Subject: oil-sealed rotary vane vacuum pump, 1,000 a year

Hello,

We build vacuum furnaces and coating machines. Each needs an oil-sealed rotary vane pump to rough out the chamber and back a booster. We want our own, 1,000 a year, at a works cost of no more than €1,900.

It must displace at least 50 m³/h on 50 Hz and reach 0.01 mbar. It runs day and night, mostly below 10 mbar, indoors at 10 to 40 °C. Many loads are wet, so water vapour must not build up in the oil. If the power fails, the pump must close itself off from our chamber within 3 s, even when cold. There is no cooling water, and no wiring except the motor cable.

The bay is 820 mm long, 370 mm wide and 400 mm high. Machines stand on both sides, so the daily oil check, filling and draining must be done from above or from the end away from the motor. The pump may weigh up to 110 kg dry. It is set down by overhead hoist, should hang near level, and is held by M10 floor bolts.

Fixed connections:
- Inlet, facing up: ISO-F63, four M8 on a 110 mm circle.
- Exhaust, facing up: KF40, 55 mm flange. Our exhaust lines can put 0.3 bar of back pressure on the pump.
- Motor: the one we stock, 2.2 kW, 400 V, 1430 rpm, IEC 100 with B5 flange (180 mm spigot, four M12 on 215 mm, shaft 28 by 60 mm). Its body is 208 mm across and ends 280 mm behind the flange's face.

Please tell us plainly which of these you can't meet.

Regards,
Head of purchasing, furnace division

## Design

**One line, two stages**

At 1430 rpm, 50 m³/h means at least 0.58 litre a turn. The worst gas work comes at about a third of atmospheric pressure: 0.0167 m³/s × 37,000 Pa is roughly 0.6 kW for a 60 m³/h pump. That leaves most of the 2.2 kW for cold oil and friction. The motor gives 2,200 / 150 rad/s = 14.7 N m.

The bay settles the layout. A belt drive with the motor beside a pump 262 mm wide needs 208 + 262 = 470 mm, against 370 allowed. With the motor on top, the height fails in the same way. So the motor, an open support round the coupling, and the oil case stand in one line.

From atmosphere to 0.01 mbar is a ratio of 100,000. One stage would have to hold all of it across one oil film. Two stages in series need about 320 each, so I use two. Equal stages would be simplest, but a second stage as long as the first adds 102 mm and takes the pump to 838 mm. The gas is already compressed when it reaches the second stage, so 34 mm against 136 mm will do. At high inlet pressure the second stage can't swallow everything, so the first stage gets exhaust valves of its own.

Both stages have a 128 mm bore and a 110 mm rotor, set 9 mm off centre. The trailing vane leaves the inlet port about 33° above the horizontal. The trapped area is then half the crescent, 1,690 mm², plus 2 × 64 × 9 × cos 33° = 966, less 80 for the vanes. Twice that over 136 mm is 0.70 litre a turn, or 60 m³/h.

**A gap of five hundredths**

The rotor almost touches the bore at the top: 64 − 9 − 54.95 = 0.05 mm, which oil can seal. End clearance is 0.08 mm in all. These two gaps decide the material. With oil at 80 °C, an aluminium stator 136 mm long would outgrow a steel rotor by about 0.09 mm and double the end clearance. Grey iron grows almost as steel does.

A one-piece housing would save joints, but its middle wall would stop a hone. I build a stack instead: front plate, first stator, interstage plate, second stator and end plate, under four M10 tie rods. The bores are honed right through and the faces ground. Each joint has a 2 mm O-ring in a 1.5 mm groove. Dowels set the sealing gap, so their holes lie within a zone of 0.026 mm from the bore or bush seat. The pieces behind the front plate share one outline, which saves clamping equipment and serves the cost aim.

The first rotor and the shaft are one piece of C45; the second rotor is keyed on. Atmospheric pressure across the first rotor gives 110 × 136 × 0.1 = 1,500 N. Shared by two 25 by 20 mm bronze bushes, that is 1.5 N/mm². In each stage two opposed vanes of phenolic laminate, 36 mm deep, travel 18 mm. At full reach 18 mm still stays in the slot. Springs between the vanes keep them on the bore.

**When the shaft stops**

An electric inlet valve needs wiring, which the brief rules out. I let oil pressure hold the valve open. A small gerotor on the shaft's end makes that pressure, so it goes when the shaft stops for any reason. A 25 mm piston pulls the disc 10 mm off a 36 mm seat. The open edge, about 1,100 mm², then exceeds the bore's 1,018 mm².

The return spring pushes with 41 N when open, and vacuum on the 8 mm stem adds 5 N. Over 440 mm² of piston that needs 1.05 bar; I allow 1.3 bar with seal friction. A sprung ball limits the oil pressure: 5.5 N on a 6.5 mm hole is about 1.7 bar. Four 0.6 mm jets in the oil tube wet the exhaust reeds and drain the pressure when the pump stops.

**Gas out, oil back, heat away**

Spring steel reeds shut 14 mm exhaust ports, three on the first stage and one on the second. A sheet tunnel over them leads most of the gas through a knitted wire filter. At 16.7 l/s through 130 by 49.5 mm the gas moves at 2.6 m/s.

For wet loads, a knob on top lets air through a check ball into the second stage. The reed then opens before the vapour condenses.

The oil case holds 4 litres. The sight glass and drain are on its end face and the fill plugs on top, because the sides are out of reach. The low mark is 100 mm above the floor, and the strainer's mouth is at 52 mm.

A moulded fan on the coupling draws air in by the motor flange and sends it under a sheet hood and along the case's fins. A separate electric fan would need a cable and cost more.

**Casting, cutting and buying**

Case and support are aluminium because of the mass limit. The case's 7 mm walls alone come to 2.7 million mm³, and the support's frame to about 3.6 million. In iron with the same walls the two would add some 28 kg to a 100 kg pump and break the 110 kg limit.

The support is sand cast. It needs cores, and at 1,000 a year a pressure die would weigh too much on each piece for the cost aim. The case is cast in a gravity die whose halves draw sideways, out of the fin grooves. Stack pieces are sand-cast iron, with ports that straight drills and cutters can reach. Valve parts and bushes are turned from bar. Hood, rails, tunnel and reed retainers are cut from sheet and bent or rolled. The gerotor gears are sintered.

I buy the jaw coupling (rated 160 N m), shaft seals, O-rings, glass, strainer, mist filter and fasteners, and use the stocked motor.

**Order of assembly**

1. Screw the rails to the support; fit the inlet valve.
2. Build the stack from the front plate: rotor, vanes, stator, interstage plate, second stage, reeds, end plate, tie rods. Add the oil pump, ballast tube and shaft seals.
3. Bolt this module to the support, then fit the tunnel, the pump's coupling hub and the case.
4. Put adapter, motor hub, fan and coupling spider on the motor and bolt it on.
5. Add hood, knob, eyes and flange covers. Fill and run in.

**Against the brief**

- Displacement: met by calculation, 60 m³/h. The inlet passages are narrow for thin gas, so near 0.01 mbar I expect only about half that speed at the flange. Please tell us whether your booster can work with that; if not, the 25 and 30 mm gas ducts must be widened.
- 0.01 mbar: to be tested. I design for 0.005 mbar, but the dowel zones alone let the sealing gap scatter from 0.024 to 0.076 mm. With the play in bushes and dowels and the limits of bore and rotor, the rotor could touch at worst, so the gap must be set at assembly or the limits narrowed before release.
- Wet loads, and continuous running at 10 to 40 °C: to be tested.
- Closing within 3 s: to be tested. I estimate 0.3 s warm and 2 s with oil at 10 °C.
- No water, no extra wiring: met.
- Size: met, 736 by 331 by 362 mm over the terminal box, sight frame and eyes.
- Mass: 100 kg dry, but not yet certain, as this takes the stocked motor at 21 kg. We need its true mass: above 31 kg the pump breaks the limit.
- Inlet, exhaust and motor connections: met, with four M8 on 110 mm, a 55 mm KF40 flange, and a 180 mm spigot, four M12 on 215 mm and a 28 mm hub bore.
- Back pressure: to be tested on the whole pump. I design the case for 0.35 bar, which puts about 510 N on each of its four M8 screws.
- Daily service from above or the end: met. The drain is only 24 mm above the floor, so it needs a shallow tray.
- Hanging level: met by calculation. The support's two eyes sit about 120 mm ahead of the centre of mass, and on these alone the pump would hang about 30° case-down. So a third eye stands at the end of the case's roof, on a 6 mm pad that keeps its thread clear of the mist filter. Three equal sling legs of 600 mm meet about 56 mm behind the centre of mass and 750 mm above it, so the pump hangs about 4° motor-down.
- M10 floor bolts: met, but the two holes under the case have 30 mm of headroom and take studs with nuts.
- €1,900: not costed, so still open; pieces, bought parts and assembly have to be priced first. The shared stack outline, sand-cast support, turned parts and standard coupling serve it.

One more risk: the support's gas passage is bare machined casting with no resin sealing, so every support needs a leak test.

design.py (build123d, millimetres) builds the pieces and their assembly, and ends with product, the parts list, where each made piece names the folder of its shop programs. Its other words: bodies: what moves as one, the first standing still; joins: how the copies of a body hold; joints: a tree, each at 0 in the pose drawn; stops: copies that meet at the end of a range; couples: gears, screws, belts and cables; followers: pushed along until they touch; springs: their two ends; order: each copy with the way it comes from, and how far; show: about six seconds of the product at work; limbs: a latch, tab or flap that bends as part of its piece; yearly: how many are made in a year; spec: the ratings, loads, sizes and flows of such a product; fills: oil, gas, sand, potting or vacuum in a vessel, not drawn; tolerances: datums, sizes and fits that matter, by piece. Part 1 of 3:

FILE: design.py
"""Two-stage oil-sealed rotary vane vacuum pump: 60 m3/h at 1430 rpm, 2.2 kW."""
from math import cos, radians, sin, sqrt, tan
from typing import NamedTuple

from build123d import *


# Outside
AXIS = 153  # height of the shaft
HALF_W, BOTTOM, TOP, CASE_END, CORNER = 131, 34, 311, 436, 9
SUPPORT_L, SUPPORT_BASE, PAD_TOP, PAD_HALF, PAD_R = 144, 31, 317, 118, 8
RAIL_X, RAIL_Y, RAIL_L, RAIL_W, RAIL_H, RAIL_T = 150, 102, 575, 60, 28, 3
RAIL_SLOPE = 45  # the slope starts above the bend
ANCHOR_D, ANCHOR_PITCH = 12, 540  # for M10 floor bolts
POST_X, POST_D, POST_WELL = (22, 122), 32, 18  # posts welded in the rails
HOOD_L, HOOD_T, HOOD_GAP, HOOD_CORNER, HOOD_HOLE = 283, 1.2, 1, 5, 7
HOOD_R = 10  # rolled, as the legs are too long for the brake
HOOD_SCREWS = [(x, z) for x in (26, 264) for z in (54, 291)]
WALL, FIN_ROOT, FIN_PITCH, GROOVES, GROOVE_Z = 7, 116, 20.5, 9, 75
GROOVE_MOUTH, GROOVE_ROOT, BAND_Z = 17.5, 12, 256
EYE_X, EYE_Y, INLET_X, EXHAUST_X, KNOB_X, KNOB_Y = 34, 91, 75, 345, 122, 99
CASE_EYE_X, CASE_EYE_R, CASE_EYE_BOSS = 412, 14, 21  # the boss ends 2 above the baffle
EYES = [(EYE_X, -EYE_Y, 35), (EYE_X, EYE_Y, 35), (CASE_EYE_X, 0, 0)]  # x, y, turn
FILL_X, FILL_Y, DRAIN_Z, DRAIN_R, KEEL_L = 403, (50, 92), 24, 14, 70
SIGHT_Y, SIGHT_Z, SIGHT_PITCH = -95, 142, 132
FRAME_W, FRAME_H, FRAME_T, FRAME_R, WINDOW_W, WINDOW_H = 35, 155, 4, 2, 17, 108
GLASS_W, GLASS_H, GLASS_T = 24, 115, 5  # sealed round its edge, so the frame only keeps it in
M5_CLEAR, FRAME_SINK = 5.5, 11.2  # for ISO 10642 M5
MARK_PITCH, MARK_W, MARK_DEPTH = 84, 0.4, 0.3  # lowest and highest oil level
CAP_D, CAP_H, CAP_CROWN, CAP_EDGE, CAP_CHAMFER, KNOB_D, KNOB_H = 80, 24, 220, 4, 1.5, 28, 11
CAP_WELL, CAP_ROOM, CAP_VENTS, CAP_VENT_D, CAP_VENT_PCD, CAP_SCREW_Z = 11, 18, 6, 16, 56, 4.5
KF_D, KF_RECESS, KF_DEPTH, KF_RIM, KF_TUBE = 55, 41.2, 2.5, 3, 44.5  # KF40 flange under the cap
PORT_H, PORT_THREAD, PORT_L, PORT_BORE = 24, 36, 15, 29
ISO_D, ISO_T, ISO_RECESS, ISO_WEB, ISO_PCD, INLET_FACE = 130, 12, 70, 3.9, 110, 303  # ISO-F63 inlet
MOTOR_X, MOTOR_L, MOTOR_R, COWL_L, FLANGE_T = -16, 280, 104, 75, 10
FLANGE_D, SPIGOT_D, MOTOR_PCD, MOTOR_SHAFT, MOTOR_END = 250, 180, 215, 28, 60  # IEC 100 B5
ADAPTER_D, ADAPTER_BORE, ADAPTER_EYE = 240, 166, 110
AIR_W, AIR_DEPTH, AIR_GAP = 110, 11.5, 10  # cooling air: in by the adapter, out along the fins
AIR_MOUTH = 8  # ISO 13857: behind such a slot the fan may be 20 away
STUD_END, STUD_L, STUD_THREAD = 24, 45, 30  # DIN 835 M12

# Pumping module. Its pieces lie along their own z, with x across the pump and y up.
BORE, ROTOR_D, OFFSET, SEAL_GAP, END_PLAY = 128, 110, 9, 0.05, 0.08
FRONT_T, STAGE_1, MIDDLE_T, STAGE_2, END_T = 28, 136, 36, 34, 32
DECK, STATOR_R, EAR_R, FRONT_TOP, DRAFT, STOCK = 84, 76, 13, 138, 1.2, 3
JOURNAL, BUSH_PLAY, RUN_FIT, COUPLING_SEAT, STUB_D, STUB_FLAT = 25, 0.04, 0.05, 24, 14, 5.5
BUSH_D, BUSH_L, SEAL_D, SEAL_W, NOSE_D, NOSE_L = 32, 20, 40, 7, 60, 12
SLOT_W, SLOT_ROOT, VANE_H, VANE_TIP = 10, 18, 36, 4
SPRING_HOLE, SPRING_POCKET, PIN_D, PIN_L, PIN_SEAT = 7, 10, 4, 80, 8  # a pin is too long to leave its seat
VANE_PLAY = {STAGE_1: 0.45, STAGE_2: 0.15}  # laminate grows more than iron when warm or damp
SPRINGS = {STAGE_1: (-48, -16, 16, 48), STAGE_2: (-8, 8)}  # from the middle of the stage
KEY_W, KEY_H, KEY_L, KEY_SUNK, KEY_ROOM = 8, 7, 25, 4, 3.3  # DIN 6885 A
TIES = [(72, 32), (-72, 32), (59, -68), (-59, -68)]
DOWELS, DOWEL_END = [(-72, 72), (74, 15)], 10
DOWEL_SLIP = 8.02  # a dowel is driven into one piece and slides in the others, 8 F7
STACK_CORD, STACK_GROOVE, STACK_DEPTH = 2, 3, 1.5  # an O-ring in each joint
MOUNTS = [(70, 98), (-70, 98), (88, -42), (-88, -42)]
INTAKE, SUCTION, TRANSFER, GAS_D, TRANSFER_D = (16, 112), (52, 60), (-52, 60), 30, 16
OIL_U, DUCT_D, GALLERY_V, PILOT_V, VENT_V, CROSS_Z = -10, 6.8, 64, 78, 55, 12
REED_U, REED_L, REED_W, REED_T, REED_SUNK, REED_SCREWS = -8, 66, 20, 0.3, 10, (6, 17)
REED_PORT_U, REED_PORT_D, REED_ROOT, REED_LIFT, RETAINER_T = -30, 14, -4, 7, 2
REEDS = {STAGE_1: (30, 65, 100), STAGE_2: (17,)}
GEAR_D, GEAR_T, GEAR_E, LOBES, LOBE_CIRCLE, LOBE_R, GEAR_ROOT = 44, 6, 2, 5, 19, 6.5, 17.5
COVER_D, COVER_T, KIDNEY_R, KIDNEY_W, KIDNEY_DEPTH = 82, 10, 12.5, 5, 4
OIL_IN, OIL_OUT, STRAINER_V, RELIEF_V, RELIEF_D = (14, -29), (OIL_U, 28), -80, 18, 6.5
FEED_U, FEED_D = -54, 0.8  # meters oil into the second stage's closed cell
JET_D = 0.6  # the jets over the reeds leave enough oil pressure to hold the inlet valve open
DOWEL_ZONE, RUN_OUT, GROUND, MILLED = 0.026, 0.01, 0.01, 0.02  # position zones; plus or minus on running faces
COVER_SCREWS = [(30, 12), (-30, 12), (-8, -32)]
TUBE_D, TUBE_R, FITTING_H, FITTING_L, TUBE_SEAT = 6, 12, 18, 8, 6
OIL_TUBE_V, BALLAST_V, BALLAST_U, BALLAST_TURN, BALL_D, BALL_WELL = 117, 128, -53, 178, 8, 26
CHECK_THREAD, CHECK_L, CHECK_HEX, CHECK_HEAD, CHECK_BORE, CHECK_MOUTH = 14, 10.5, 17, 10, 5, 7
CHECK_WELL, CHECK_POCKET, CHECK_POCKET_D, COPPER_T = 13, 22, 7, 1.5
BAFFLE_T, BAFFLE_W, BAFFLE_H, BAFFLE_FOOT, BAFFLE_SCREW, BAFFLE_SCREW_X = 1.5, 130, 51, 82, 76, (196, 400)
FILTER_X, FILTER_T, TAB_W, TAB_L, TAB_PITCH, NOTCH_L, NOTCH_H = 396, 20, 10, 35, 60, 12, 24

# Inside the support
FRONT_WALL, REAR_WALL, FLOOR, ROOF, GUSSET, SIDE_RELIEF = 16, 126, 45, 293, 26, 112
SEAT_Z, SEAT_T, SEAT_SPIGOT, SEAT_BORE, SEAT_PCD, CHAMBER_D, CHAMBER_Z = 283, 11, 7, 36, 60, 52, 252
DISC_D, DISC_T, DISC_HUB, FACING_BORE, FACING_T, SQUEEZE, STEM_D, STEM_FLATS, LIFT = 42, 4, 3, 28, 1.5, 0.3, 8, 6, 10
PISTON_D, PISTON_T, PISTON_Z, GUIDE_THREAD, GUIDE_L, GUIDE_COLLAR = 25, 10, 217, 30, 11, 6
GUIDE_Z, GUIDE_D = 249, 40  # the guide's collar is centred in a seat that is bored with the cylinder
KNOB_WELL, KNOB_TAPPED = 18, 32  # the ballast knob's thread lies between these depths
CORD, CORD_GROOVE, CORD_DEPTH, RING_SUNK = 3, 4, 2.3, 1.9  # O-ring grooves, and the recess for a 2.5 cord
CASE_SCREWS = [(y, z) for y in (-121, 121) for z in (52, 280)]
HUB_D, HUB_L, HUB_GAP, SET_SCREW_Z = 65, 35, 20, 22  # jaw coupling, size 28
FAN_D, FAN_T, FAN_CUP, FAN_BLADE, FAN_PCD, BLADES = 160, 3, 15, 16, 50, 10

# Places that follow from the sizes
STATOR_1_X = SUPPORT_L + FRONT_T
MIDDLE_X = STATOR_1_X + STAGE_1
STATOR_2_X = MIDDLE_X + MIDDLE_T
END_X = STATOR_2_X + STAGE_2
COVER_X = END_X + END_T
HUB_X = MOTOR_X + MOTOR_END - HUB_L
SHAFT_X = HUB_X + HUB_L + HUB_GAP
BUSH_MID = BUSH_L / 2 + 0.5
FRONT_DUCT = FRONT_T / 2
NOSE_R = (NOSE_D - RUN_FIT) / 2
INSIDE = FIN_ROOT - WALL
HOOD_TOP = TOP + HOOD_GAP
LEDGE_Z = SEAT_Z + SEAT_SPIGOT
DISC_Z = SEAT_Z + SQUEEZE - FACING_T - DISC_T
STEM_L = DISC_Z - PISTON_Z
CASE_RING_Z = (BOTTOM + WALL / 2, INLET_FACE - WALL)  # the case's seal passes under the inlet recess
BAFFLE_X = (STATOR_1_X + 0.5, FILTER_X + FILTER_T)
SEAL_END = 2 * SEAL_W - NOSE_L
POST_H = SUPPORT_BASE - RAIL_T
GLASS_SUNK = GLASS_T + 0.2
VANE_T = SLOT_W - 2 * RUN_FIT
VANE_BACK = sqrt((BORE / 2 - VANE_TIP) ** 2 - (OFFSET + VANE_T / 2 - VANE_TIP) ** 2) + VANE_TIP - VANE_H
VANE_SPRING_L = 2 * (VANE_BACK + SPRING_POCKET)
POINT, LARGEST_DRILL = tan(radians(20)), 25  # slope of a drill's point; larger drills are flat
RELIEF_BALL_U = DECK - BALL_WELL - (9 - RELIEF_D) / 2 * POINT + sqrt(BALL_D**2 - RELIEF_D**2) / 2
CHECK_BALL_V = DECK + COPPER_T - CHECK_L + CHECK_MOUTH / 2 - BALL_D / sqrt(2)
CHECK_OPEN_V = DECK - CHECK_WELL - (CHECK_THREAD - 1 - CHECK_POCKET_D) / 2 * POINT + sqrt(BALL_D**2 - CHECK_POCKET_D**2) / 2
LEAD = tan(radians(30))  # slope of a lead-in

UP = (Align.CENTER, Align.CENTER, Align.MIN)
DOWN = (Align.CENTER, Align.CENTER, Align.MAX)
CUT = Mode.SUBTRACT
WAYS = {"+X": (1, 0, 0), "-X": (-1, 0, 0), "+Y": (0, 1, 0), "-Y": (0, -1, 0), "+Z": (0, 0, 1), "-Z": (0, 0, -1)}


class Holes(NamedTuple):
    """Holes of one size. how: drill, ream, flat (a milled recess) or bore (a fit); a pitch means tapped; lead: width of the lead-in."""
    name: str
    places: list
    way: str
    d: float
    depth: float
    how: str = "drill"
    pitch: float = 0
    thread: float = 0
    lead: float = 0

    @property
    def core(self):
        return self.d if self.how == "ream" else round(self.d - self.pitch + 0.01, 1)


def at(points, z):
    return [(u, v, z) for u, v in points]


def on_axis(x, points):
    """Module places in the product's frame."""
    return [(x, u, AXIS + v) for u, v in points]


def bolt_circle(d, count, start=45, x=0):
    angles = [radians(start + 360 * k / count) for k in range(count)]
    return [(x + d / 2 * cos(a), d / 2 * sin(a)) for a in angles]


def drill(table, point=POINT):
    for h in table:
        with Locations(*[Plane(p, z_dir=WAYS[h.way]) for p in h.places]):
            Cylinder(h.core / 2, h.depth, align=UP, mode=CUT)
            if h.pitch:
                Cylinder(h.d / 2, h.thread, align=UP, mode=CUT)
            if h.lead:
                Cone(h.d / 2 + h.lead, h.d / 2, h.lead / LEAD, align=UP, mode=CUT)
            if h.how == "drill" and point and h.core <= LARGEST_DRILL:
                with Locations((0, 0, h.depth)):
                    Cone(h.core / 2, 0, h.core / 2 * point, align=UP, mode=CUT)


def block(x, y, z, mode=Mode.ADD):
    with Locations((sum(x) / 2, sum(y) / 2, sum(z) / 2)):
        Box(*(abs(b - a) for a, b in (x, y, z)), mode=mode)


def turned(profile):
    """A closed (radius, z) profile, revolved."""
    with BuildPart() as piece:
        with BuildSketch(Plane.XZ):
            Polygon(*profile, align=None)
        revolve(axis=Axis.Z)
    return piece.part


def slot(a, b, width):
    with BuildSketch() as sketch:
        SlotCenterPoint((Vector(a) + Vector(b)) / 2, b, width)
    return sketch.sketch


def mill_pockets(pockets):
    """Each is a name, a plane, an outline and its depth under that plane."""
    for name, plane, sketch, depth in pockets:
        extrude(plane * sketch, amount=depth, dir=-plane.z_dir, mode=CUT)


def make_ring(bore, outside, length):
    with BuildPart() as ring:
        Cylinder(outside / 2, length, align=UP)
        Hole(bore / 2)
    return ring.part


# ---- Support
INLET_SCREWS = bolt_circle(ISO_PCD, 4, x=INLET_X)
SEAT_SCREWS = bolt_circle(SEAT_PCD, 3, 90, INLET_X)
MOTOR_BOLTS = bolt_circle(MOTOR_PCD, 4)
INLET, KNOB = [(INLET_X, 0)], [(KNOB_X, KNOB_Y, PAD_TOP)]
PILOT, BALLAST_OUT = on_axis(SUPPORT_L, [(OIL_U, PILOT_V)]), on_axis(SUPPORT_L, [(KNOB_Y, BALLAST_V)])
SUPPORT_HOLES = [
    Holes("flange recess", at(INLET, PAD_TOP), "-Z", ISO_D + 2, PAD_TOP - INLET_FACE, "flat"),
    Holes("valve seat", at(INLET, INLET_FACE), "-Z", ISO_RECESS, INLET_FACE - LEDGE_Z, "bore"),
    Holes("valve chamber", at(INLET, LEDGE_Z), "-Z", CHAMBER_D, LEDGE_Z - CHAMBER_Z, "bore", lead=0.7),
    Holes("guide seat", at(INLET, CHAMBER_Z), "-Z", GUIDE_D, CHAMBER_Z - GUIDE_Z, "bore"),
    Holes("guide seal", at(INLET, GUIDE_Z), "-Z", 36, RING_SUNK, "flat"),
    Holes("valve guide", at(INLET, GUIDE_Z), "-Z", GUIDE_THREAD, 21, pitch=1.5, thread=14),
    Holes("cylinder", at(INLET, GUIDE_Z), "-Z", PISTON_D, GUIDE_Z - PISTON_Z + LIFT, "bore"),
    Holes("inlet screws", at(INLET_SCREWS, INLET_FACE), "-Z", 8, 20, pitch=1.25, thread=16),
    Holes("seat screws", at(SEAT_SCREWS, LEDGE_Z), "-Z", 4, 12, pitch=0.7, thread=9),
    Holes("eyes", at([(EYE_X, -EYE_Y), (EYE_X, EYE_Y)], PAD_TOP), "-Z", 10, 24, pitch=1.5, thread=20),
    Holes("knob seal", KNOB, "-Z", 21, RING_SUNK, "flat"),
    Holes("knob neck", [(KNOB_X, KNOB_Y, PAD_TOP - RING_SUNK)], "-Z", 14, KNOB_WELL - RING_SUNK, "bore", lead=0.7),
    Holes("knob thread", KNOB, "-Z", 10, 41, pitch=1.5, thread=KNOB_TAPPED),
    Holes("rail screws", [(x, y, SUPPORT_BASE) for y in (-RAIL_Y, RAIL_Y) for x in POST_X], "+Z", 10, 23, pitch=1.5, thread=19),
    Holes("hood screws", [(x, -HALF_W, z) for x, z in HOOD_SCREWS[:2]], "+Y", 6, 17, pitch=1, thread=13),
    Holes("hood screws", [(x, HALF_W, z) for x, z in HOOD_SCREWS[:2]], "-Y", 6, 17, pitch=1, thread=13),
    Holes("adapter seat", on_axis(0, [(0, 0)]), "+X", SPIGOT_D, FRONT_WALL + GUSSET / 2, "bore"),
    Holes("motor bolts", on_axis(0, MOTOR_BOLTS), "+X", 12, STUD_END + 9, pitch=1.75, thread=STUD_END + 6),
    Holes("module seat", on_axis(SUPPORT_L, [(0, 0)]), "-X", NOSE_D, 20, "bore", lead=1),
    Holes("module screws", on_axis(SUPPORT_L, MOUNTS), "-X", 10, 24, pitch=1.5, thread=20),
    Holes("case screws", [(SUPPORT_L, y, z) for y, z in CASE_SCREWS], "-X", 9, 20),
    Holes("intake", on_axis(SUPPORT_L, [INTAKE]), "-X", GAS_D, SUPPORT_L - INLET_X - 8),
    Holes("pilot seal", PILOT, "-X", 13, 1.5, "flat"),
    Holes("pilot oil", PILOT, "-X", DUCT_D, SUPPORT_L - INLET_X),
    Holes("cylinder vent", on_axis(SUPPORT_L, [(0, VENT_V)]), "-X", DUCT_D, SUPPORT_L - INLET_X - 5),
    Holes("ballast fitting", BALLAST_OUT, "-X", 10, 13, pitch=1, thread=10),
    Holes("ballast duct", BALLAST_OUT, "-X", 5, SUPPORT_L - KNOB_X),
]
SIDE_POCKETS = [((40, REAR_WALL), (BOTTOM + 1, ROOF + 6), SIDE_RELIEF), ((REAR_WALL - 12, SUPPORT_L + 12), (66, BAND_Z), HALF_W - AIR_GAP)]  # x, z, floor
CASE_RING = (2 * INSIDE + WALL, CASE_RING_Z[1] - CASE_RING_Z[0], 14)  # centre line: width, height, corner
INTAKE_RING_W, NOSE_RING_D, VENT_END, VENT_W, VENT_DEPTH, POCKET_R = 42, 69, -102, 8, 3, 11
JOINT = Plane.YZ.offset(SUPPORT_L).shift_origin((SUPPORT_L, 0, AXIS))
VENT_GROOVE = [("vent to the oil case", JOINT, slot((0, VENT_V), (VENT_END, VENT_V), VENT_W), VENT_DEPTH)]


def support_casting(stock=0):
    """An open frame round the coupling, with the inlet valve's boss under its roof."""
    with BuildPart() as frame:
        block((-stock, SUPPORT_L + stock), (-HALF_W - stock, HALF_W + stock), (SUPPORT_BASE - stock, PAD_TOP + stock))
        with BuildSketch(Plane.XZ) as room:
            with Locations(((FRONT_WALL + REAR_WALL) / 2, (FLOOR + ROOF) / 2)):
                Rectangle(REAR_WALL - FRONT_WALL, ROOF - FLOOR)
            chamfer(room.vertices(), GUSSET)
            fillet(room.vertices(), 8)
        extrude(amount=2 * HALF_W, both=True, mode=CUT)
        for x, y, z, r in (INLET_X, 0, GUIDE_Z - 9, 38), (INLET_X, 0, PISTON_Z - 21, 23), (KNOB_X, KNOB_Y, ROOF - 27, 14):
            with Locations((x, y, z)):
                Cylinder(r, PAD_TOP - z, align=UP)
            block((x, SUPPORT_L), (y - r, y + r), (z, PAD_TOP))
        with Locations((INLET_X, 0, ROOF + 2)):
            Cone(36, 50, 14, align=DOWN)
        with Locations(Plane.YZ.shift_origin((0, 0, AXIS))), Locations(*MOTOR_BOLTS):
            Cylinder(12, STUD_END + 2, align=UP)
        with Locations(*at(INLET_SCREWS, PAD_TOP)):
            Cylinder(10, 42, align=DOWN)
        with Locations(JOINT), Locations(*MOUNTS):
            Cylinder(12, 33, align=DOWN)
    return frame.part


def ring_grooves():
    with BuildSketch() as grooves:
        for grow, mode in (CORD_GROOVE, Mode.ADD), (-CORD_GROOVE, CUT):
            with Locations((0, sum(CASE_RING_Z) / 2 - AXIS)):
                RectangleRounded(CASE_RING[0] + grow, CASE_RING[1] + grow, CASE_RING[2] + grow / 2, mode=mode)
        for grow, mode in (CORD_GROOVE, Mode.ADD), (-CORD_GROOVE, CUT):
            add(slot(INTAKE, SUCTION, INTAKE_RING_W + grow), mode=mode)
            Circle((NOSE_RING_D + grow) / 2, mode=mode)
    return grooves.sketch


def side_pocket(x, z):
    with BuildSketch() as pocket:
        with Locations((sum(x) / 2, sum(z) / 2)):
            RectangleRounded(x[1] - x[0], z[1] - z[0], POCKET_R)
    return pocket.sketch


def make_support():
    with BuildPart() as support:
        add(support_casting())
        with BuildSketch(Plane.XY.offset(TOP)):  # the bright pad that stands through the hood
            with Locations((SUPPORT_L / 2, 0)):
                Rectangle(SUPPORT_L, 2 * HALF_W)
                RectangleRounded(SUPPORT_L, 2 * PAD_HALF, PAD_R, mode=CUT)
        extrude(amount=PAD_TOP - TOP, mode=CUT)
        for side in (-1, 1):
            block((0, SUPPORT_L), (side * PAD_HALF, side * HALF_W), (TOP - HOOD_R, TOP), CUT)
            for x, z, floor in SIDE_POCKETS:  # room for the case screws and the cooling air
                with BuildSketch(Plane.XZ.offset(side * floor)):
                    add(side_pocket(x, z))
                extrude(amount=side * HALF_W, mode=CUT)
        drill(SUPPORT_HOLES)
        extrude(JOINT * ring_grooves(), amount=-CORD_DEPTH, mode=CUT)
        mill_pockets(VENT_GROOVE)
    return support.part


# ---- Oil case
FILLS, DRAIN, EXHAUST = [(FILL_X, y, TOP) for y in FILL_Y], [(CASE_END, 0, DRAIN_Z)], [(EXHAUST_X, 0, TOP)]
SIGHT_SCREWS = [(CASE_END, SIGHT_Y, SIGHT_Z + side * SIGHT_PITCH / 2) for side in (-1, 1)]
PLUG_SUNK = 4
CASE_HOLES = [
    Holes("port seal", EXHAUST, "-Z", 42, RING_SUNK, "flat"),
    Holes("exhaust port", EXHAUST, "-Z", PORT_THREAD, 22, pitch=1.5, thread=19),
    Holes("fill seats", FILLS, "-Z", 22, PLUG_SUNK, "flat"),
    Holes("fill plugs", FILLS, "-Z", 16, 25, pitch=1.5, thread=22),
    Holes("eye", [(CASE_EYE_X, 0, PAD_TOP)], "-Z", 10, 22, pitch=1.5, thread=19),
    Holes("drain seat", DRAIN, "-X", 22, PLUG_SUNK, "flat"),
    Holes("drain plug", DRAIN, "-X", 16, 28, pitch=1.5, thread=18),
    Holes("sight screws", SIGHT_SCREWS, "-X", 5, 9, pitch=0.8, thread=7.5),
    Holes("case screws", [(SUPPORT_L, y, z) for y, z in CASE_SCREWS], "+X", 8, 24, pitch=1.25, thread=20),
    Holes("hood screws", [(x, -HALF_W, z) for x, z in HOOD_SCREWS[2:]], "+Y", 6, 16, pitch=1, thread=13),
    Holes("hood screws", [(x, HALF_W, z) for x, z in HOOD_SCREWS[2:]], "-Y", 6, 16, pitch=1, thread=13),
]
SIGHT = Plane((CASE_END, SIGHT_Y, SIGHT_Z), x_dir=(0, 0, 1), z_dir=(1, 0, 0))
SIGHT_POCKETS = [("ring seat", SIGHT, SlotOverall(GLASS_H + 2 * CORD_DEPTH, GLASS_W + 2 * CORD_DEPTH), CORD_GROOVE - 0.2),
                 ("glass seat", SIGHT, SlotOverall(GLASS_H + 0.4, GLASS_W + 0.4), GLASS_SUNK),
                 ("window", SIGHT, SlotOverall(WINDOW_H, WINDOW_W), 2 * WALL)]


def case_outside(stock=0):
    """The finned block. Its halves draw sideways, so the floor falls toward the drain."""
    with BuildPart() as body:
        with BuildSketch(Plane.YZ.offset(SUPPORT_L - stock)) as section:
            Polygon((0, BOTTOM - 3), (HALF_W, BOTTOM), (HALF_W, TOP), (0, TOP), align=None)
            fillet(section.vertices().group_by(Axis.X)[-1].sort_by(Axis.Y)[-1], CORNER)
            fillet(section.vertices().group_by(Axis.X)[-1].sort_by(Axis.Y)[0], 4)
            for k in range(GROOVES):
                z = GROOVE_Z + k * FIN_PITCH
                lip = BAND_Z if k == GROOVES - 1 else z + GROOVE_MOUTH / 2
                Polygon((HALF_W, z - GROOVE_MOUTH / 2), (HALF_W, lip), (FIN_ROOT, z + GROOVE_ROOT / 2),
                        (FIN_ROOT, z - GROOVE_ROOT / 2), align=None, mode=CUT)
            fillet(section.vertices().filter_by_position(Axis.X, FIN_ROOT - 1, FIN_ROOT + 1), 4)
            fillet(section.vertices().group_by(Axis.X)[-1].sort_by(Axis.Y)[1:-1], 1.5)
            if stock:
                Polygon((0, TOP), (HALF_W - CORNER, TOP), (HALF_W - CORNER - stock, TOP + stock), (0, TOP + stock), align=None)
            mirror(about=Plane.YZ)
        extrude(amount=CASE_END - SUPPORT_L + 2 * stock)
        with BuildPart():  # the drain boss
            with BuildSketch(Plane.YZ.offset(CASE_END + stock)) as keel:
                with Locations((0, DRAIN_Z)):
                    Circle(DRAIN_R)
                with Locations((0, BOTTOM + 3)):
                    Rectangle(4 * DRAIN_R, 10)
                fillet(keel.vertices().filter_by_position(Axis.X, 1 - DRAIN_R, DRAIN_R - 1), 6)
            extrude(amount=-KEEL_L - stock)
            with Locations((CASE_END, 0, 0)):
                Cylinder(KEEL_L - 1, TOP, mode=Mode.INTERSECT)
        with Locations((CASE_EYE_X, 0, PAD_TOP + stock)):  # the third eye's pad, level with the support's
            Cylinder(CASE_EYE_R, PAD_TOP + stock - TOP + 1, align=DOWN)
    return body.part


def case_inside(beyond=0):
    end, roof, rib = CASE_END - WALL, TOP - WALL, HOOD_SCREWS[2][0]
    with BuildPart() as room:
        with BuildSketch(Plane.YZ.offset(end)):
            with Locations((0, (TOP + BOTTOM) / 2)):
                RectangleRounded(2 * INSIDE, TOP - BOTTOM - 2 * WALL, 10)
        extrude(amount=SUPPORT_L + WALL - end)
        fillet(room.edges().group_by(Axis.X)[-1], 3)
        with BuildSketch(Plane.YZ.offset(SUPPORT_L + WALL)):  # the mouth, under a lip for the O-ring
            with Locations((0, sum(CASE_RING_Z) / 2)):
                RectangleRounded(2 * INSIDE, CASE_RING[1] - WALL, 10)
        extrude(amount=-WALL - beyond)
        for start, stop in (SUPPORT_L + 30, rib - 9), (rib + 9, end):
            with BuildSketch(Plane.YZ.offset(start)):
                with Locations((0, (roof + BAND_Z + 4) / 2)):
                    RectangleRounded(2 * (HALF_W - WALL), roof - BAND_Z - 4, 6)
            extrude(amount=stop - start)
        with Locations(*EXHAUST):
            Cylinder(28, 16, align=DOWN, mode=CUT)
        with Locations(*FILLS):
            Cylinder(15, 18, align=DOWN, mode=CUT)
        block((CASE_EYE_X - CASE_EYE_R, CASE_END), (-CASE_EYE_R, CASE_EYE_R), (TOP - CASE_EYE_BOSS, TOP), CUT)  # the third eye's boss
        with Locations(SIGHT):
            Box(FRAME_H, FRAME_W + 4, 12, align=DOWN, mode=CUT)
        with BuildSketch(Plane.YZ.offset(CASE_END - 24)):  # the sump
            add(slot((0, DRAIN_Z), (0, BOTTOM + WALL), 16))
        extrude(amount=-32)
    return room.part


def make_oil_case():
    with BuildPart() as case:
        add(case_outside())
        add(case_inside(), mode=CUT)
        drill(CASE_HOLES)
        mill_pockets(SIGHT_POCKETS)
    return case.part


# ---- Plates and stators
def stack_outline():
    with BuildSketch() as outline:
        with Locations((0, -OFFSET)):
            Circle(STATOR_R)
        Polygon((-DECK, -22), (DECK, -22), (DECK, DECK + 4), (-DECK, DECK + 4), align=None)
        for ear in TIES[2:]:
            add(slot((0, -OFFSET), ear, 2 * EAR_R))
        fillet([v for v in outline.vertices() if all((Vector(v) - Vector(ear)).length > EAR_R + 0.1 for ear in TIES[2:])], 4)
    return outline.sketch


def front_outline():
    with BuildSketch() as outline:
        side = [(58, -92), (104, -46), (79, FRONT_TOP + 4)]
        Polygon(*side, *[(-u, v) for u, v in reversed(side)], align=None)
        fillet(outline.vertices(), 15)
    return outline.sketch


def slab(outline, length, top=None):
    """A casting that is parted at half its length; top: the height to which it is milled."""
    with BuildPart() as casting:
        with BuildSketch(Plane.XY.offset(length / 2)):
            add(outline)
        extrude(amount=length / 2, taper=DRAFT)
        mirror(about=Plane.XY.offset(length / 2))
        if top:
            split(bisect_by=Plane.XZ.offset(-top))
    return casting.part


def window(duct, width):
    """A port from a duct into the bore."""
    return slot(duct, Vector(duct) * 0.65 + Vector(0, -OFFSET) * 0.35, width)


def stack_ring(grow=0):
    """The O-ring's line in a joint: round the bore and both ports, inside the tie rods and dowels."""
    with BuildSketch() as line:
        with Locations((0, -OFFSET)):
            Circle(BORE / 2 + 5)
        Polygon((-58, 20), (56, 20), (82, DECK - 4.5), (-68, DECK - 4.5), align=None)
        fillet(line.vertices().filter_by_position(Axis.Y, 0, DECK), 19)
        if grow:
            offset(amount=grow)
    return line.sketch


def stack_groove(z):
    return Pos(0, 0, z) * (stack_ring(STACK_GROOVE / 2) - stack_ring(-STACK_GROOVE / 2))


def stack_holes(length, through=True):
    """through: the dowel holes are reamed right through, so that both faces share them."""
    return [Holes("tie rods", at(TIES, 0), "+Z", 11, length + 1 if length < STAGE_1 else length / 2 + 1),
            Holes("dowels", at(DOWELS, 0), "+Z", DOWEL_SLIP, (length if through else DOWEL_END) + 2, "ream")]


def baffle_holes(z):
    return Holes("baffle screws", [(side * BAFFLE_SCREW, DECK, z) for side in (-1, 1)], "-Y", 5, 13, pitch=0.8, thread=10)


def hoist_hole(place):
    return Holes("thread for hoisting the module", [place], "-Y", 8, 19, pitch=1.25, thread=15)


def reed_holes(length):
    floor = DECK - REED_SUNK
    return [Holes("exhaust ports", [(REED_PORT_U, floor, z) for z in REEDS[length]], "-Y", REED_PORT_D, 33),
            Holes("reed screws", [(u, floor, z) for z in REEDS[length] for u in REED_SCREWS], "-Y", 4, 12, pitch=0.7, thread=9.5)]


def reed_pockets(length):
    ends = [(REED_U + side * (REED_L - REED_W) / 2, 0) for side in (-1, 1)]
    return [("reed well", Plane((0, DECK, z), (1, 0, 0), (0, 1, 0)), slot(*ends, REED_W + 4), REED_SUNK) for z in REEDS[length]]


FRONT_HOLES = [
    Holes("seal seat", [(0, 0, -NOSE_L)], "+Z", SEAL_D, 2 * SEAL_W, "bore", lead=0.7),
    Holes("bush seat", [(0, 0, SEAL_END)], "+Z", BUSH_D, FRONT_T - SEAL_END + 1, "bore"),
    Holes("module screws", at(MOUNTS, 0), "+Z", 11, FRONT_T + 1),
    Holes("pilot oil", [(OIL_U, PILOT_V, 0)], "+Z", 5, FRONT_DUCT),
    Holes("suction", at([SUCTION], FRONT_T), "-Z", GAS_D, 10, "flat"),
    Holes("tie rods", at(TIES, FRONT_T), "-Z", 10, 22, pitch=1.5, thread=18),
    Holes("dowels", at(DOWELS, FRONT_T), "-Z", 8, DOWEL_END + 2, "ream"),
    Holes("oil fitting", [(OIL_U, OIL_TUBE_V, FRONT_T)], "-Z", 10, 14, pitch=1, thread=10),
    hoist_hole((-35, FRONT_TOP, FRONT_T / 2)),
]
FRONT_DUCTS = [Holes("oil duct", [(OIL_U, FRONT_TOP, FRONT_DUCT)], "-Y", 8, FRONT_TOP - 8, pitch=1.25, thread=10),
               Holes("seal drain", [(0, -93, 5)], "+Y", 4, 78)]
FRONT_POCKETS = [("intake channel", Plane.XY, slot(INTAKE, SUCTION, GAS_D + 2), -20)]
STATOR_1_HOLES = stack_holes(STAGE_1, False) + reed_holes(STAGE_1) + [
    Holes("dowels", at(DOWELS, STAGE_1), "-Z", 8, DOWEL_END + 2, "ream"),
    Holes("tie rods", at(TIES, STAGE_1), "-Z", 11, STAGE_1 / 2),
    Holes("suction duct", at([SUCTION], 0), "+Z", 25, STAGE_1 / 2 + 1),
    Holes("suction duct", at([SUCTION], STAGE_1), "-Z", 25, STAGE_1 / 2),
    baffle_holes(BAFFLE_SCREW_X[0] - STATOR_1_X),
]
STATOR_1_POCKETS = reed_pockets(STAGE_1) + [
    ("inlet port", Plane.XY, window(SUCTION, GAS_D), -20),
    ("inlet port", Plane.XY.offset(STAGE_1), window(SUCTION, GAS_D), 16),
    ("transfer port", Plane.XY.offset(STAGE_1), window(TRANSFER, TRANSFER_D), 16),
]
MIDDLE_DUCT, CROSS = [(OIL_U, DECK, MIDDLE_T - BUSH_MID)], [(DECK, SUCTION[1], CROSS_Z)]
MIDDLE_HOLES = stack_holes(MIDDLE_T) + [
    Holes("bush seat", [(0, 0, 0)], "+Z", BUSH_D, MIDDLE_T + 1, "bore"),
    Holes("transfer in", at([TRANSFER], 0), "+Z", TRANSFER_D, CROSS_Z + 7),
    Holes("transfer out", at([SUCTION], MIDDLE_T), "-Z", TRANSFER_D, MIDDLE_T - CROSS_Z + 2),
    Holes("oil gallery", [(OIL_U, GALLERY_V, MIDDLE_T)], "-Z", 5, BUSH_MID),
    Holes("plug seat", CROSS, "-X", 22, 2, "flat"),
    Holes("transfer duct", CROSS, "-X", 16, DECK - TRANSFER[0], pitch=1.5, thread=16),
    Holes("oil duct", MIDDLE_DUCT, "-Y", 8, DECK - 11, pitch=1.25, thread=10),
]
BALLAST_IN = [(BALLAST_U, DECK, STAGE_2 / 2)]
STATOR_2_HOLES = stack_holes(STAGE_2) + reed_holes(STAGE_2) + [
    Holes("oil gallery", [(OIL_U, GALLERY_V, 0)], "+Z", 5, STAGE_2 + 1),
    Holes("check valve", BALLAST_IN, "-Y", CHECK_THREAD, CHECK_WELL, pitch=1, thread=11),
    Holes("spring pocket", BALLAST_IN, "-Y", CHECK_POCKET_D, CHECK_POCKET),  # its rim stops the ball
    Holes("ballast port", BALLAST_IN, "-Y", 5.5, 61.8),
]
STATOR_2_POCKETS = reed_pockets(STAGE_2) + [
    ("inlet port", Plane.XY, window(SUCTION, TRANSFER_D), -14),
    ("air way past the ball", Plane((BALLAST_U, DECK - CHECK_WELL, STAGE_2 / 2), (1, 0, 0), (0, 1, 0)), SlotOverall(12.5, 5), 6),
]
END_DUCT, STRAINER = [(OIL_U, DECK, BUSH_MID)], [(OIL_IN[0], STRAINER_V, END_T / 2)]
RELIEF, STRAINER_SEAT = [(-DECK, RELIEF_V, BUSH_MID)], [(OIL_IN[0], STRAINER_V - 6, END_T / 2)]
END_HOLES = stack_holes(END_T, False) + [
    Holes("shaft hole", [(0, 0, 0)], "+Z", STUB_D + 0.5, END_T + STOCK),
    Holes("bush seat", [(0, 0, 0)], "+Z", BUSH_D, BUSH_L + 2, "bore"),
    Holes("oil gallery", [(OIL_U, GALLERY_V, 0)], "+Z", 5, BUSH_MID),
    Holes("gear pocket", [(0, -GEAR_E, END_T)], "-Z", GEAR_D, GEAR_T, "bore"),
    Holes("oil delivery", at([OIL_OUT], END_T), "-Z", 5, END_T - BUSH_MID),
    Holes("oil suction", at([OIL_IN], END_T), "-Z", 5, END_T / 2),
    Holes("cover screws", at(COVER_SCREWS, END_T), "-Z", 5, 15, pitch=0.8, thread=12),
    Holes("oil fitting", END_DUCT, "-Y", 10, 13, pitch=1, thread=10),
    Holes("oil duct", END_DUCT, "-Y", DUCT_D, DECK - 11),
    Holes("relief valve", RELIEF, "+X", 10, BALL_WELL, pitch=1, thread=12),
    Holes("relief duct", RELIEF, "+X", RELIEF_D, DECK + OIL_U - 1),
    Holes("spill ports", [(BALL_WELL - DECK - 3, RELIEF_V + side * 5, END_T) for side in (-1, 1)], "-Z", 5, END_T - BUSH_MID + 3),
    Holes("oil feed", [(FEED_U, RELIEF_V, 0)], "+Z", FEED_D, 7.5),
    baffle_holes(BAFFLE_SCREW_X[1] - END_X),
    hoist_hole((35, DECK, END_T / 2)),
    Holes("strainer seat", STRAINER_SEAT, "+Y", 18, 6, "flat"),
    Holes("strainer", STRAINER, "+Y", 10, OIL_IN[1] - STRAINER_V + 3, pitch=1, thread=10),
]


def stack_piece(length, holes, pockets=(), grooved=True):
    with BuildPart() as piece:
        add(slab(stack_outline(), length, DECK))
        if grooved:
            extrude(stack_groove(length), amount=-STACK_DEPTH, mode=CUT)
        mill_pockets(pockets)
        drill(holes)
    return piece.part


def make_front_plate():
    with BuildPart() as plate:
        add(slab(front_outline(), FRONT_T, FRONT_TOP))
        Cylinder(NOSE_R, NOSE_L, align=DOWN)
        extrude(stack_groove(FRONT_T), amount=-STACK_DEPTH, mode=CUT)
        mill_pockets(FRONT_POCKETS)
        drill(FRONT_HOLES)
        drill(FRONT_DUCTS, 0)
    return plate.part


def stator(length, holes, pockets):
    with BuildPart() as piece:
        add(stack_piece(length, holes, pockets))
        with Locations((0, -OFFSET)):
            Hole(BORE / 2)
    return piece.part


def make_first_stator():
    return stator(STAGE_1, STATOR_1_HOLES, STATOR_1_POCKETS)


def make_second_stator():
    return stator(STAGE_2, STATOR_2_HOLES, STATOR_2_POCKETS)


def make_interstage_plate():
    return stack_piece(MIDDLE_T, MIDDLE_HOLES)


def make_end_plate():
    return stack_piece(END_T, END_HOLES, grooved=False)


# ---- Rotors and vanes, each about the middle of its stage
MID_1, MID_2 = STATOR_1_X + STAGE_1 / 2, STATOR_2_X + STAGE_2 / 2
SHAFT_FRONT, JOURNAL_END, SHAFT_END = SHAFT_X - MID_1, END_X + BUSH_L - MID_1, COVER_X - 0.5 - MID_1
KEYS = [(COUPLING_SEAT, SHAFT_FRONT + HUB_L / 2), (JOURNAL, MID_2 - MID_1)]  # seat, z
FLAT_L = 7
ROTOR_R, JOURNAL_R, STUB_R = ROTOR_D / 2 - SEAL_GAP, (JOURNAL - BUSH_PLAY) / 2, (STUB_D - RUN_FIT) / 2


def rotor_profile(grind=0):
    seat, journal, body, half = COUPLING_SEAT / 2 + grind, JOURNAL_R + grind, ROTOR_R + grind, (STAGE_1 - END_PLAY) / 2 + grind
    shoulder = SHAFT_FRONT + HUB_L
    return [(seat - 1, SHAFT_FRONT), (seat, SHAFT_FRONT + 1), (seat, shoulder), (journal, shoulder + 2), (journal, -half),
            (body, -half), (body, half), (journal, half), (journal, JOURNAL_END - 1), (journal - 1, JOURNAL_END),
            (STUB_R + grind, JOURNAL_END), (STUB_R + grind, SHAFT_END - 0.5), (STUB_R - 0.5, SHAFT_END)]


def spring_holes(length):
    return Holes("spring holes", [(SLOT_ROOT, 0, z) for z in SPRINGS[length]], "-X", SPRING_HOLE, 2 * SLOT_ROOT + 1)


SHAFT_HOLES = Holes("second stage springs", [(JOURNAL / 2, 0, MID_2 - MID_1 + z) for z in SPRINGS[STAGE_2]], "-X", SPRING_HOLE, JOURNAL + 1)


def vane_slots(length):
    for side in (-1, 1):
        block((side * SLOT_ROOT, side * BORE), (-SLOT_W / 2, SLOT_W / 2), (-length / 2, length / 2), CUT)
    drill([spring_holes(length)])


def make_first_rotor():
    with BuildPart() as rotor:
        add(turned([(0, SHAFT_FRONT), *rotor_profile(), (0, SHAFT_END)]))
        vane_slots(STAGE_1)
        drill([SHAFT_HOLES])
        for seat, z in KEYS:
            with BuildSketch(Plane((0, seat / 2 - KEY_SUNK, z), (0, 0, 1), (0, 1, 0))):
                SlotOverall(KEY_L, KEY_W)
            extrude(amount=KEY_H, mode=CUT)
        block((-STUB_D, STUB_D), (STUB_FLAT - RUN_FIT, STUB_D), (SHAFT_END - FLAT_L, SHAFT_END), CUT)  # drives the oil pump
    return rotor.part


def make_second_rotor():
    with BuildPart() as rotor:
        Cylinder(ROTOR_R, STAGE_2 - END_PLAY)
        Hole(JOURNAL_R)  # ground with the outside, to a push fit on the shaft
        block((-KEY_W / 2, KEY_W / 2), (0, JOURNAL / 2 + KEY_ROOM), (-STAGE_2, STAGE_2), CUT)
        vane_slots(STAGE_2)
    return rotor.part


def vane_holes(length):
    """Every second pocket holds a guide pin; the facing vane holds the others."""
    return [Holes("spring pockets", [(0, 0, z) for z in SPRINGS[length]], "+X", SPRING_HOLE, SPRING_POCKET, "flat"),
            Holes("pin seats", [(SPRING_POCKET, 0, z) for z in SPRINGS[length][::2]], "+X", PIN_D, PIN_SEAT + 1, "ream")]


def make_vane(length):
    with BuildPart() as vane:
        Box(VANE_H, VANE_T, length - VANE_PLAY[length], align=(Align.MIN, Align.CENTER, Align.CENTER))
        fillet(vane.edges().filter_by(Axis.Z).group_by(Axis.X)[-1], VANE_TIP)
        drill(vane_holes(length))
    return vane.part


BUSH_R = BUSH_D / 2 + 0.025  # pressed in, then reamed in line through the dowelled stack
BUSH_OUTSIDE = [(BUSH_R - 0.4, 0), (BUSH_R, 1), (BUSH_R, BUSH_L - 1), (BUSH_R - 0.4, BUSH_L)]
BUSH_GROOVE = (BUSH_D - 2, 5, BUSH_L - 5)  # root diameter, from, to
BUSH_HOLES = [Holes("oil hole", [(0, BUSH_D / 2 - 1, BUSH_L / 2)], "-Y", 4, 5)]


def groove(root, start, stop):
    add(make_ring(root, root + 20, stop - start).moved(Pos(0, 0, start)), mode=CUT)


def make_bush():
    with BuildPart() as bush:
        add(turned([(JOURNAL / 2, 0), *BUSH_OUTSIDE, (JOURNAL / 2, BUSH_L)]))
        groove(*BUSH_GROOVE)
        drill(BUSH_HOLES)
    return bush.part


# ---- Oil pump
def inner_gear_outline():
    """The curve that the outer gear's lobes roll on, in arcs."""
    def flank(degrees):
        lobe, throw = Vector(0, -1).rotate(Axis.Z, degrees), Vector(0, -GEAR_E).rotate(Axis.Z, LOBES * degrees)
        return lobe * LOBE_CIRCLE + throw - (lobe * LOBE_CIRCLE + throw * LOBES).normalized() * (LOBE_R + 0.04)
    with BuildSketch() as outline:
        with BuildLine():
            for a in range(0, 360, 10):
                ThreePointArc(flank(a), flank(a + 5), flank(a + 10))
        make_face()
    return outline.sketch


def gear_bore_outline():
    with BuildSketch() as outline:
        Circle(STUB_D / 2)
        split(bisect_by=Plane.XZ.offset(-STUB_FLAT))
    return outline.sketch


def outer_gear_outline():
    with BuildSketch() as outline:
        Circle(GEAR_ROOT)
        with PolarLocations(LOBE_CIRCLE, LOBES, -90):
            Circle(LOBE_R, mode=CUT)
        fillet(outline.vertices(), 2.2)
    return outline.sketch


def make_inner_gear():
    with BuildPart() as gear:
        with BuildSketch():
            add(inner_gear_outline())
            add(gear_bore_outline(), mode=CUT)
        extrude(amount=GEAR_T - END_PLAY)
    return gear.part


def make_outer_gear():
    with BuildPart() as gear:
        with BuildSketch():
            Circle((GEAR_D - END_PLAY) / 2)
            add(outer_gear_outline(), mode=CUT)
        extrude(amount=GEAR_T - END_PLAY)
    return gear.part


COVER_HOLES = [Holes("screw holes", at(COVER_SCREWS, 0), "+Z", M5_CLEAR, COVER_T + 1),
               Holes("counterbores", at(COVER_SCREWS, COVER_T), "-Z", 10, 4, "flat")]
COVER_POCKETS = [(name, Plane.XY, slot((side * KIDNEY_R, 0), end, KIDNEY_W), -KIDNEY_DEPTH)
                 for name, side, end in [("suction channel", 1, OIL_IN), ("suction port", 1, (10, 7)),
                                         ("delivery channel", -1, OIL_OUT), ("delivery port", -1, (-11, -8))]]


def make_oil_pump_cover():
    with BuildPart() as cover:
        Cylinder(COVER_D / 2, COVER_T, align=UP)
        mill_pockets(COVER_POCKETS)
        drill(COVER_HOLES)
    return cover.part


# ---- Sheet pieces
def reed_outline(bend=0):
    with BuildSketch() as outline:
        with Locations((REED_U - bend / 2, 0)):
            SlotOverall(REED_L + bend, REED_W)
        with Locations(*[(u, 0) for u in REED_SCREWS]):
            Circle(4.5 / 2, mode=CUT)
    return outline.sketch


def make_reed():
    with BuildPart() as reed:
        extrude(reed_outline(), amount=REED_T)
    return reed.part


def make_reed_retainer():
    root, bend = Plane.YZ.offset(REED_ROOT), Axis((REED_ROOT, 0, 2 * RETAINER_T), (0, 1, 0))
    with BuildPart() as retainer:
        flat = extrude(reed_outline(), amount=RETAINER_T)
        split(bisect_by=root)
        revolve(retainer.faces().sort_by(Axis.X)[0], bend, REED_LIFT)
        add(flat.split(root, Keep.BOTTOM).rotate(bend, REED_LIFT))
    return retainer.part


BAFFLE_SCREWS = [(x, side * BAFFLE_SCREW) for x in BAFFLE_SCREW_X for side in (-1, 1)]
TUBE_NOTCH = BALLAST_V - DECK - TUBE_D / 2 - 1


def make_baffle():
    """A tunnel over all the reeds. The front plate shuts one end; the gas leaves by the mist filter in the other."""
    t, wall, (front, back) = BAFFLE_T, BAFFLE_W / 2, BAFFLE_X
    with BuildPart() as baffle:
        with BuildSketch(Plane.YZ.offset(front)) as section:
            Polygon((BAFFLE_FOOT, 0), (BAFFLE_FOOT, t), (wall + t, t), (wall + t, BAFFLE_H), (0, BAFFLE_H),
                    (0, BAFFLE_H - t), (wall, BAFFLE_H - t), (wall, 0), align=None)
            for u, v, radius in (t, t, t), (0, BAFFLE_H - t, t), (0, 0, 2 * t), (t, BAFFLE_H, 2 * t):
                fillet(section.vertices().sort_by_distance((wall + u, v))[0], radius)
            mirror(about=Plane.YZ)
        extrude(amount=back - front)
        with BuildSketch(Plane.XZ.offset(TAB_PITCH / 2), Plane.XZ.offset(-TAB_PITCH / 2)):  # tabs behind the filter
            with Locations((back, BAFFLE_H - 2 * t)):
                Circle(2 * t)
                Circle(t, mode=CUT)
                Rectangle(2 * t, 2 * t, align=Align.MIN, mode=Mode.INTERSECT)
            with Locations((back + 2 * t, BAFFLE_H - 2 * t)):
                Rectangle(t, TAB_L, align=Align.MAX)
        extrude(amount=TAB_W / 2, both=True)
        block((front, front + NOTCH_L), (-BAFFLE_FOOT, BAFFLE_FOOT), (0, NOTCH_H), CUT)  # clears the module screws, and drains the oil
        block((front, front + NOTCH_L), (wall - 2 * t, BAFFLE_FOOT), (TUBE_NOTCH, BAFFLE_H), CUT)
        with Locations(*BAFFLE_SCREWS):
            Hole(M5_CLEAR / 2)
    return baffle.part


HOOD_NOTCH = (2 * (SUPPORT_L + HOOD_GAP), 2 * (PAD_HALF + HOOD_GAP), PAD_R + HOOD_GAP)


def make_hood():
    with BuildPart() as hood:
        with BuildSketch(Plane.YZ):
            for t, mode in (HOOD_T, Mode.ADD), (0, CUT):
                RectangleRounded(2 * (HALF_W + t), 2 * (HOOD_TOP + t), HOOD_R + t, mode=mode)
        extrude(amount=HOOD_L)
        split(bisect_by=Plane.XY.offset(BOTTOM))
        fillet(hood.edges().filter_by(Axis.Y).group_by(Axis.Z)[0], HOOD_CORNER)
        with BuildSketch(Plane.XY.offset(TOP)):
            RectangleRounded(*HOOD_NOTCH)
        extrude(amount=PAD_TOP - TOP, mode=CUT)
        with Locations(Plane.XZ), Locations(*HOOD_SCREWS):
            Hole(HOOD_HOLE / 2)
    return hood.part


RAIL_HOLES = [(side * ANCHOR_PITCH / 2, ANCHOR_D) for side in (-1, 1)] + [(x - RAIL_X, POST_WELL) for x in POST_X]


def make_rail():
    end, bend = RAIL_L / 2, 2 * RAIL_T
    with BuildPart() as rail:
        with BuildSketch(Plane.YZ):
            with Locations((0, RAIL_H)):
                RectangleRounded(RAIL_W, 2 * RAIL_H, bend)
                RectangleRounded(RAIL_W - bend, 2 * RAIL_H - bend, RAIL_T, mode=CUT)
        extrude(amount=end, both=True)
        with BuildSketch(Plane.XZ):
            Polygon((-end, 0), (end, 0), (end, bend), (end - RAIL_SLOPE, RAIL_H), (RAIL_SLOPE - end, RAIL_H), (-end, bend), align=None)
        extrude(amount=RAIL_W, both=True, mode=Mode.INTERSECT)
        for x, d in RAIL_HOLES:
            with Locations((x, 0)):
                Hole(d / 2)
    return rail.part


def sight_frame_outline():
    with BuildSketch() as outline:
        RectangleRounded(FRAME_H, FRAME_W, FRAME_R)
        SlotOverall(WINDOW_H, WINDOW_W, mode=CUT)
    return outline.sketch


def make_sight_frame():
    with BuildPart() as frame:
        extrude(sight_frame_outline(), amount=FRAME_T)
        with Locations((0, 0, FRAME_T)), GridLocations(SIGHT_PITCH, 0, 2, 1):
            CounterSinkHole(M5_CLEAR / 2, FRAME_SINK / 2, counter_sink_angle=90)
        with Locations((0, 0, FRAME_T)), GridLocations(MARK_PITCH, 0, 2, 1):
            Box(MARK_W, FRAME_W, MARK_DEPTH, align=DOWN, mode=CUT)
    return frame.part


def make_valve_facing():
    return make_ring(FACING_BORE, DISC_D, FACING_T)


# ---- Turned pieces
POST_SEAT, POST_HOLE = 13, 11


def make_rail_post():
    return turned([(POST_WELL / 2, 0), (POST_D / 2, 0), (POST_D / 2, POST_H), (POST_HOLE / 2, POST_H),
                   (POST_HOLE / 2, POST_SEAT), (POST_WELL / 2, POST_SEAT)])


ADAPTER_OUTSIDE = [(ADAPTER_D / 2, MOTOR_X), (ADAPTER_D / 2, 0), (SPIGOT_D / 2 - 0.08, 0), (SPIGOT_D / 2 - 0.08, 5), (SPIGOT_D / 2 - 1, 6)]
ADAPTER_INSIDE = [(ADAPTER_EYE / 2, 6), (ADAPTER_EYE / 2, 0), (ADAPTER_BORE / 2, 0), (ADAPTER_BORE / 2, MOTOR_X + 5),
                  (SPIGOT_D / 2, MOTOR_X + 5), (SPIGOT_D / 2, MOTOR_X)]
ADAPTER_HOLES = [Holes("motor bolts", at(MOTOR_BOLTS, MOTOR_X), "+Z", 13.5, 21)]
AIR_WINDOWS = [(place * Rectangle(82, AIR_W), AIR_MOUTH) for place in PolarLocations(SPIGOT_D / 2, 4)]
AIR_WINDOWS += [(place * RectangleRounded(56, AIR_W, POCKET_R), AIR_DEPTH) for place in PolarLocations(72, 4)]  # round the motor's spigot

def make_motor_adapter():
    with BuildPart() as adapter:
        add(turned(ADAPTER_OUTSIDE + ADAPTER_INSIDE))
        for air_window, depth in AIR_WINDOWS:
            extrude(Pos(0, 0, MOTOR_X) * air_window, amount=depth, mode=CUT)
        drill(ADAPTER_HOLES)
    return adapter.part


SEAT_R, SEAT_SPIGOT_R, LIP_R = ISO_RECESS / 2 - 0.3, CHAMBER_D / 2 - 0.05, SEAT_BORE / 2 + 1
SEAT_OUTSIDE = [(LIP_R, 0), (LIP_R + 1, 1), (SEAT_SPIGOT_R, 1), (SEAT_SPIGOT_R, SEAT_SPIGOT), (SEAT_R, SEAT_SPIGOT), (SEAT_R, SEAT_T)]
SEAT_GROOVE = (CHAMBER_D - 3, 2.8, 5.6)  # the ring lies between the pump and the screw holes
SEAT_HOLES = [Holes("screw holes", at(bolt_circle(SEAT_PCD, 3, 90), SEAT_T), "-Z", 4.5, SEAT_T + 2)]


def make_valve_seat():
    with BuildPart() as seat:
        add(turned([(SEAT_BORE / 2, 0), *SEAT_OUTSIDE, (SEAT_BORE / 2, SEAT_T)]))
        groove(*SEAT_GROOVE)
        drill(SEAT_HOLES)
    return seat.part


DISC_OUTSIDE, DISC_HOLE = [(9, -DISC_HUB), (9, 0), (DISC_D / 2, 0), (DISC_D / 2, DISC_T)], 4.5
DISC_SLOT = [("slot for the stem", Plane.XY.offset(-DISC_HUB), SlotOverall(26, STEM_FLATS), -DISC_HUB)]
DISC_HOLES = [Holes("pin spanner", at(bolt_circle(13, 2, 90), DISC_T), "-Z", 3, 3)]


def make_valve_disc():
    """Its slot takes the stem's flats, so a pin spanner in the disc holds the piston while the screw is turned."""
    with BuildPart() as disc:
        add(turned([(DISC_HOLE / 2, -DISC_HUB), *DISC_OUTSIDE, (DISC_HOLE / 2, DISC_T)]))
        mill_pockets(DISC_SLOT)
        drill(DISC_HOLES)
    return disc.part


PISTON_R, STEM_R = PISTON_D / 2 - RUN_FIT, (STEM_D - RUN_FIT) / 2  # the stem guides; the head has twice its play
STEM_TANG, TANG_L = Rectangle(STEM_D + 2, STEM_FLATS - 2 * RUN_FIT), DISC_HUB + 0.5
PISTON_OUTSIDE = [(PISTON_R, 0), (PISTON_R, PISTON_T), (STEM_R, PISTON_T), (STEM_R, STEM_L - 1), (STEM_R - 0.3, STEM_L)]
STEM_GROOVE = (5.5, 33, 35)  # a sliding seal, squeezed by 17%
STEM_HOLE = Holes("disc screw", [(0, 0, STEM_L)], "-Z", 4, 13, pitch=0.7, thread=11)


def make_valve_piston():
    with BuildPart() as piston:
        add(turned([(0, 0), *PISTON_OUTSIDE, (0, STEM_L)]))
        groove(*STEM_GROOVE)
        drill([STEM_HOLE])
        with BuildSketch(Plane.XY.offset(STEM_L)):
            Circle(STEM_D)
            add(STEM_TANG, mode=CUT)
        extrude(amount=-TANG_L, mode=CUT)
    return piston.part


GUIDE_R, GUIDE_LEAD = GUIDE_D / 2 - 0.01, 0.5
GUIDE_OUTSIDE = [(GUIDE_THREAD / 2 - 1.2, -GUIDE_L), (GUIDE_THREAD / 2, 1.2 - GUIDE_L), (GUIDE_THREAD / 2, 0),
                 (GUIDE_R - 0.4, 0), (GUIDE_R, 0.4), (GUIDE_R, GUIDE_COLLAR)]
GUIDE_RELIEF = (GUIDE_THREAD - 2.3, -3, 0)
GUIDE_HOLES = [Holes("pin spanner", at(bolt_circle(GUIDE_THREAD - 5, 2, 0), GUIDE_COLLAR), "-Z", 3, 3.5)]
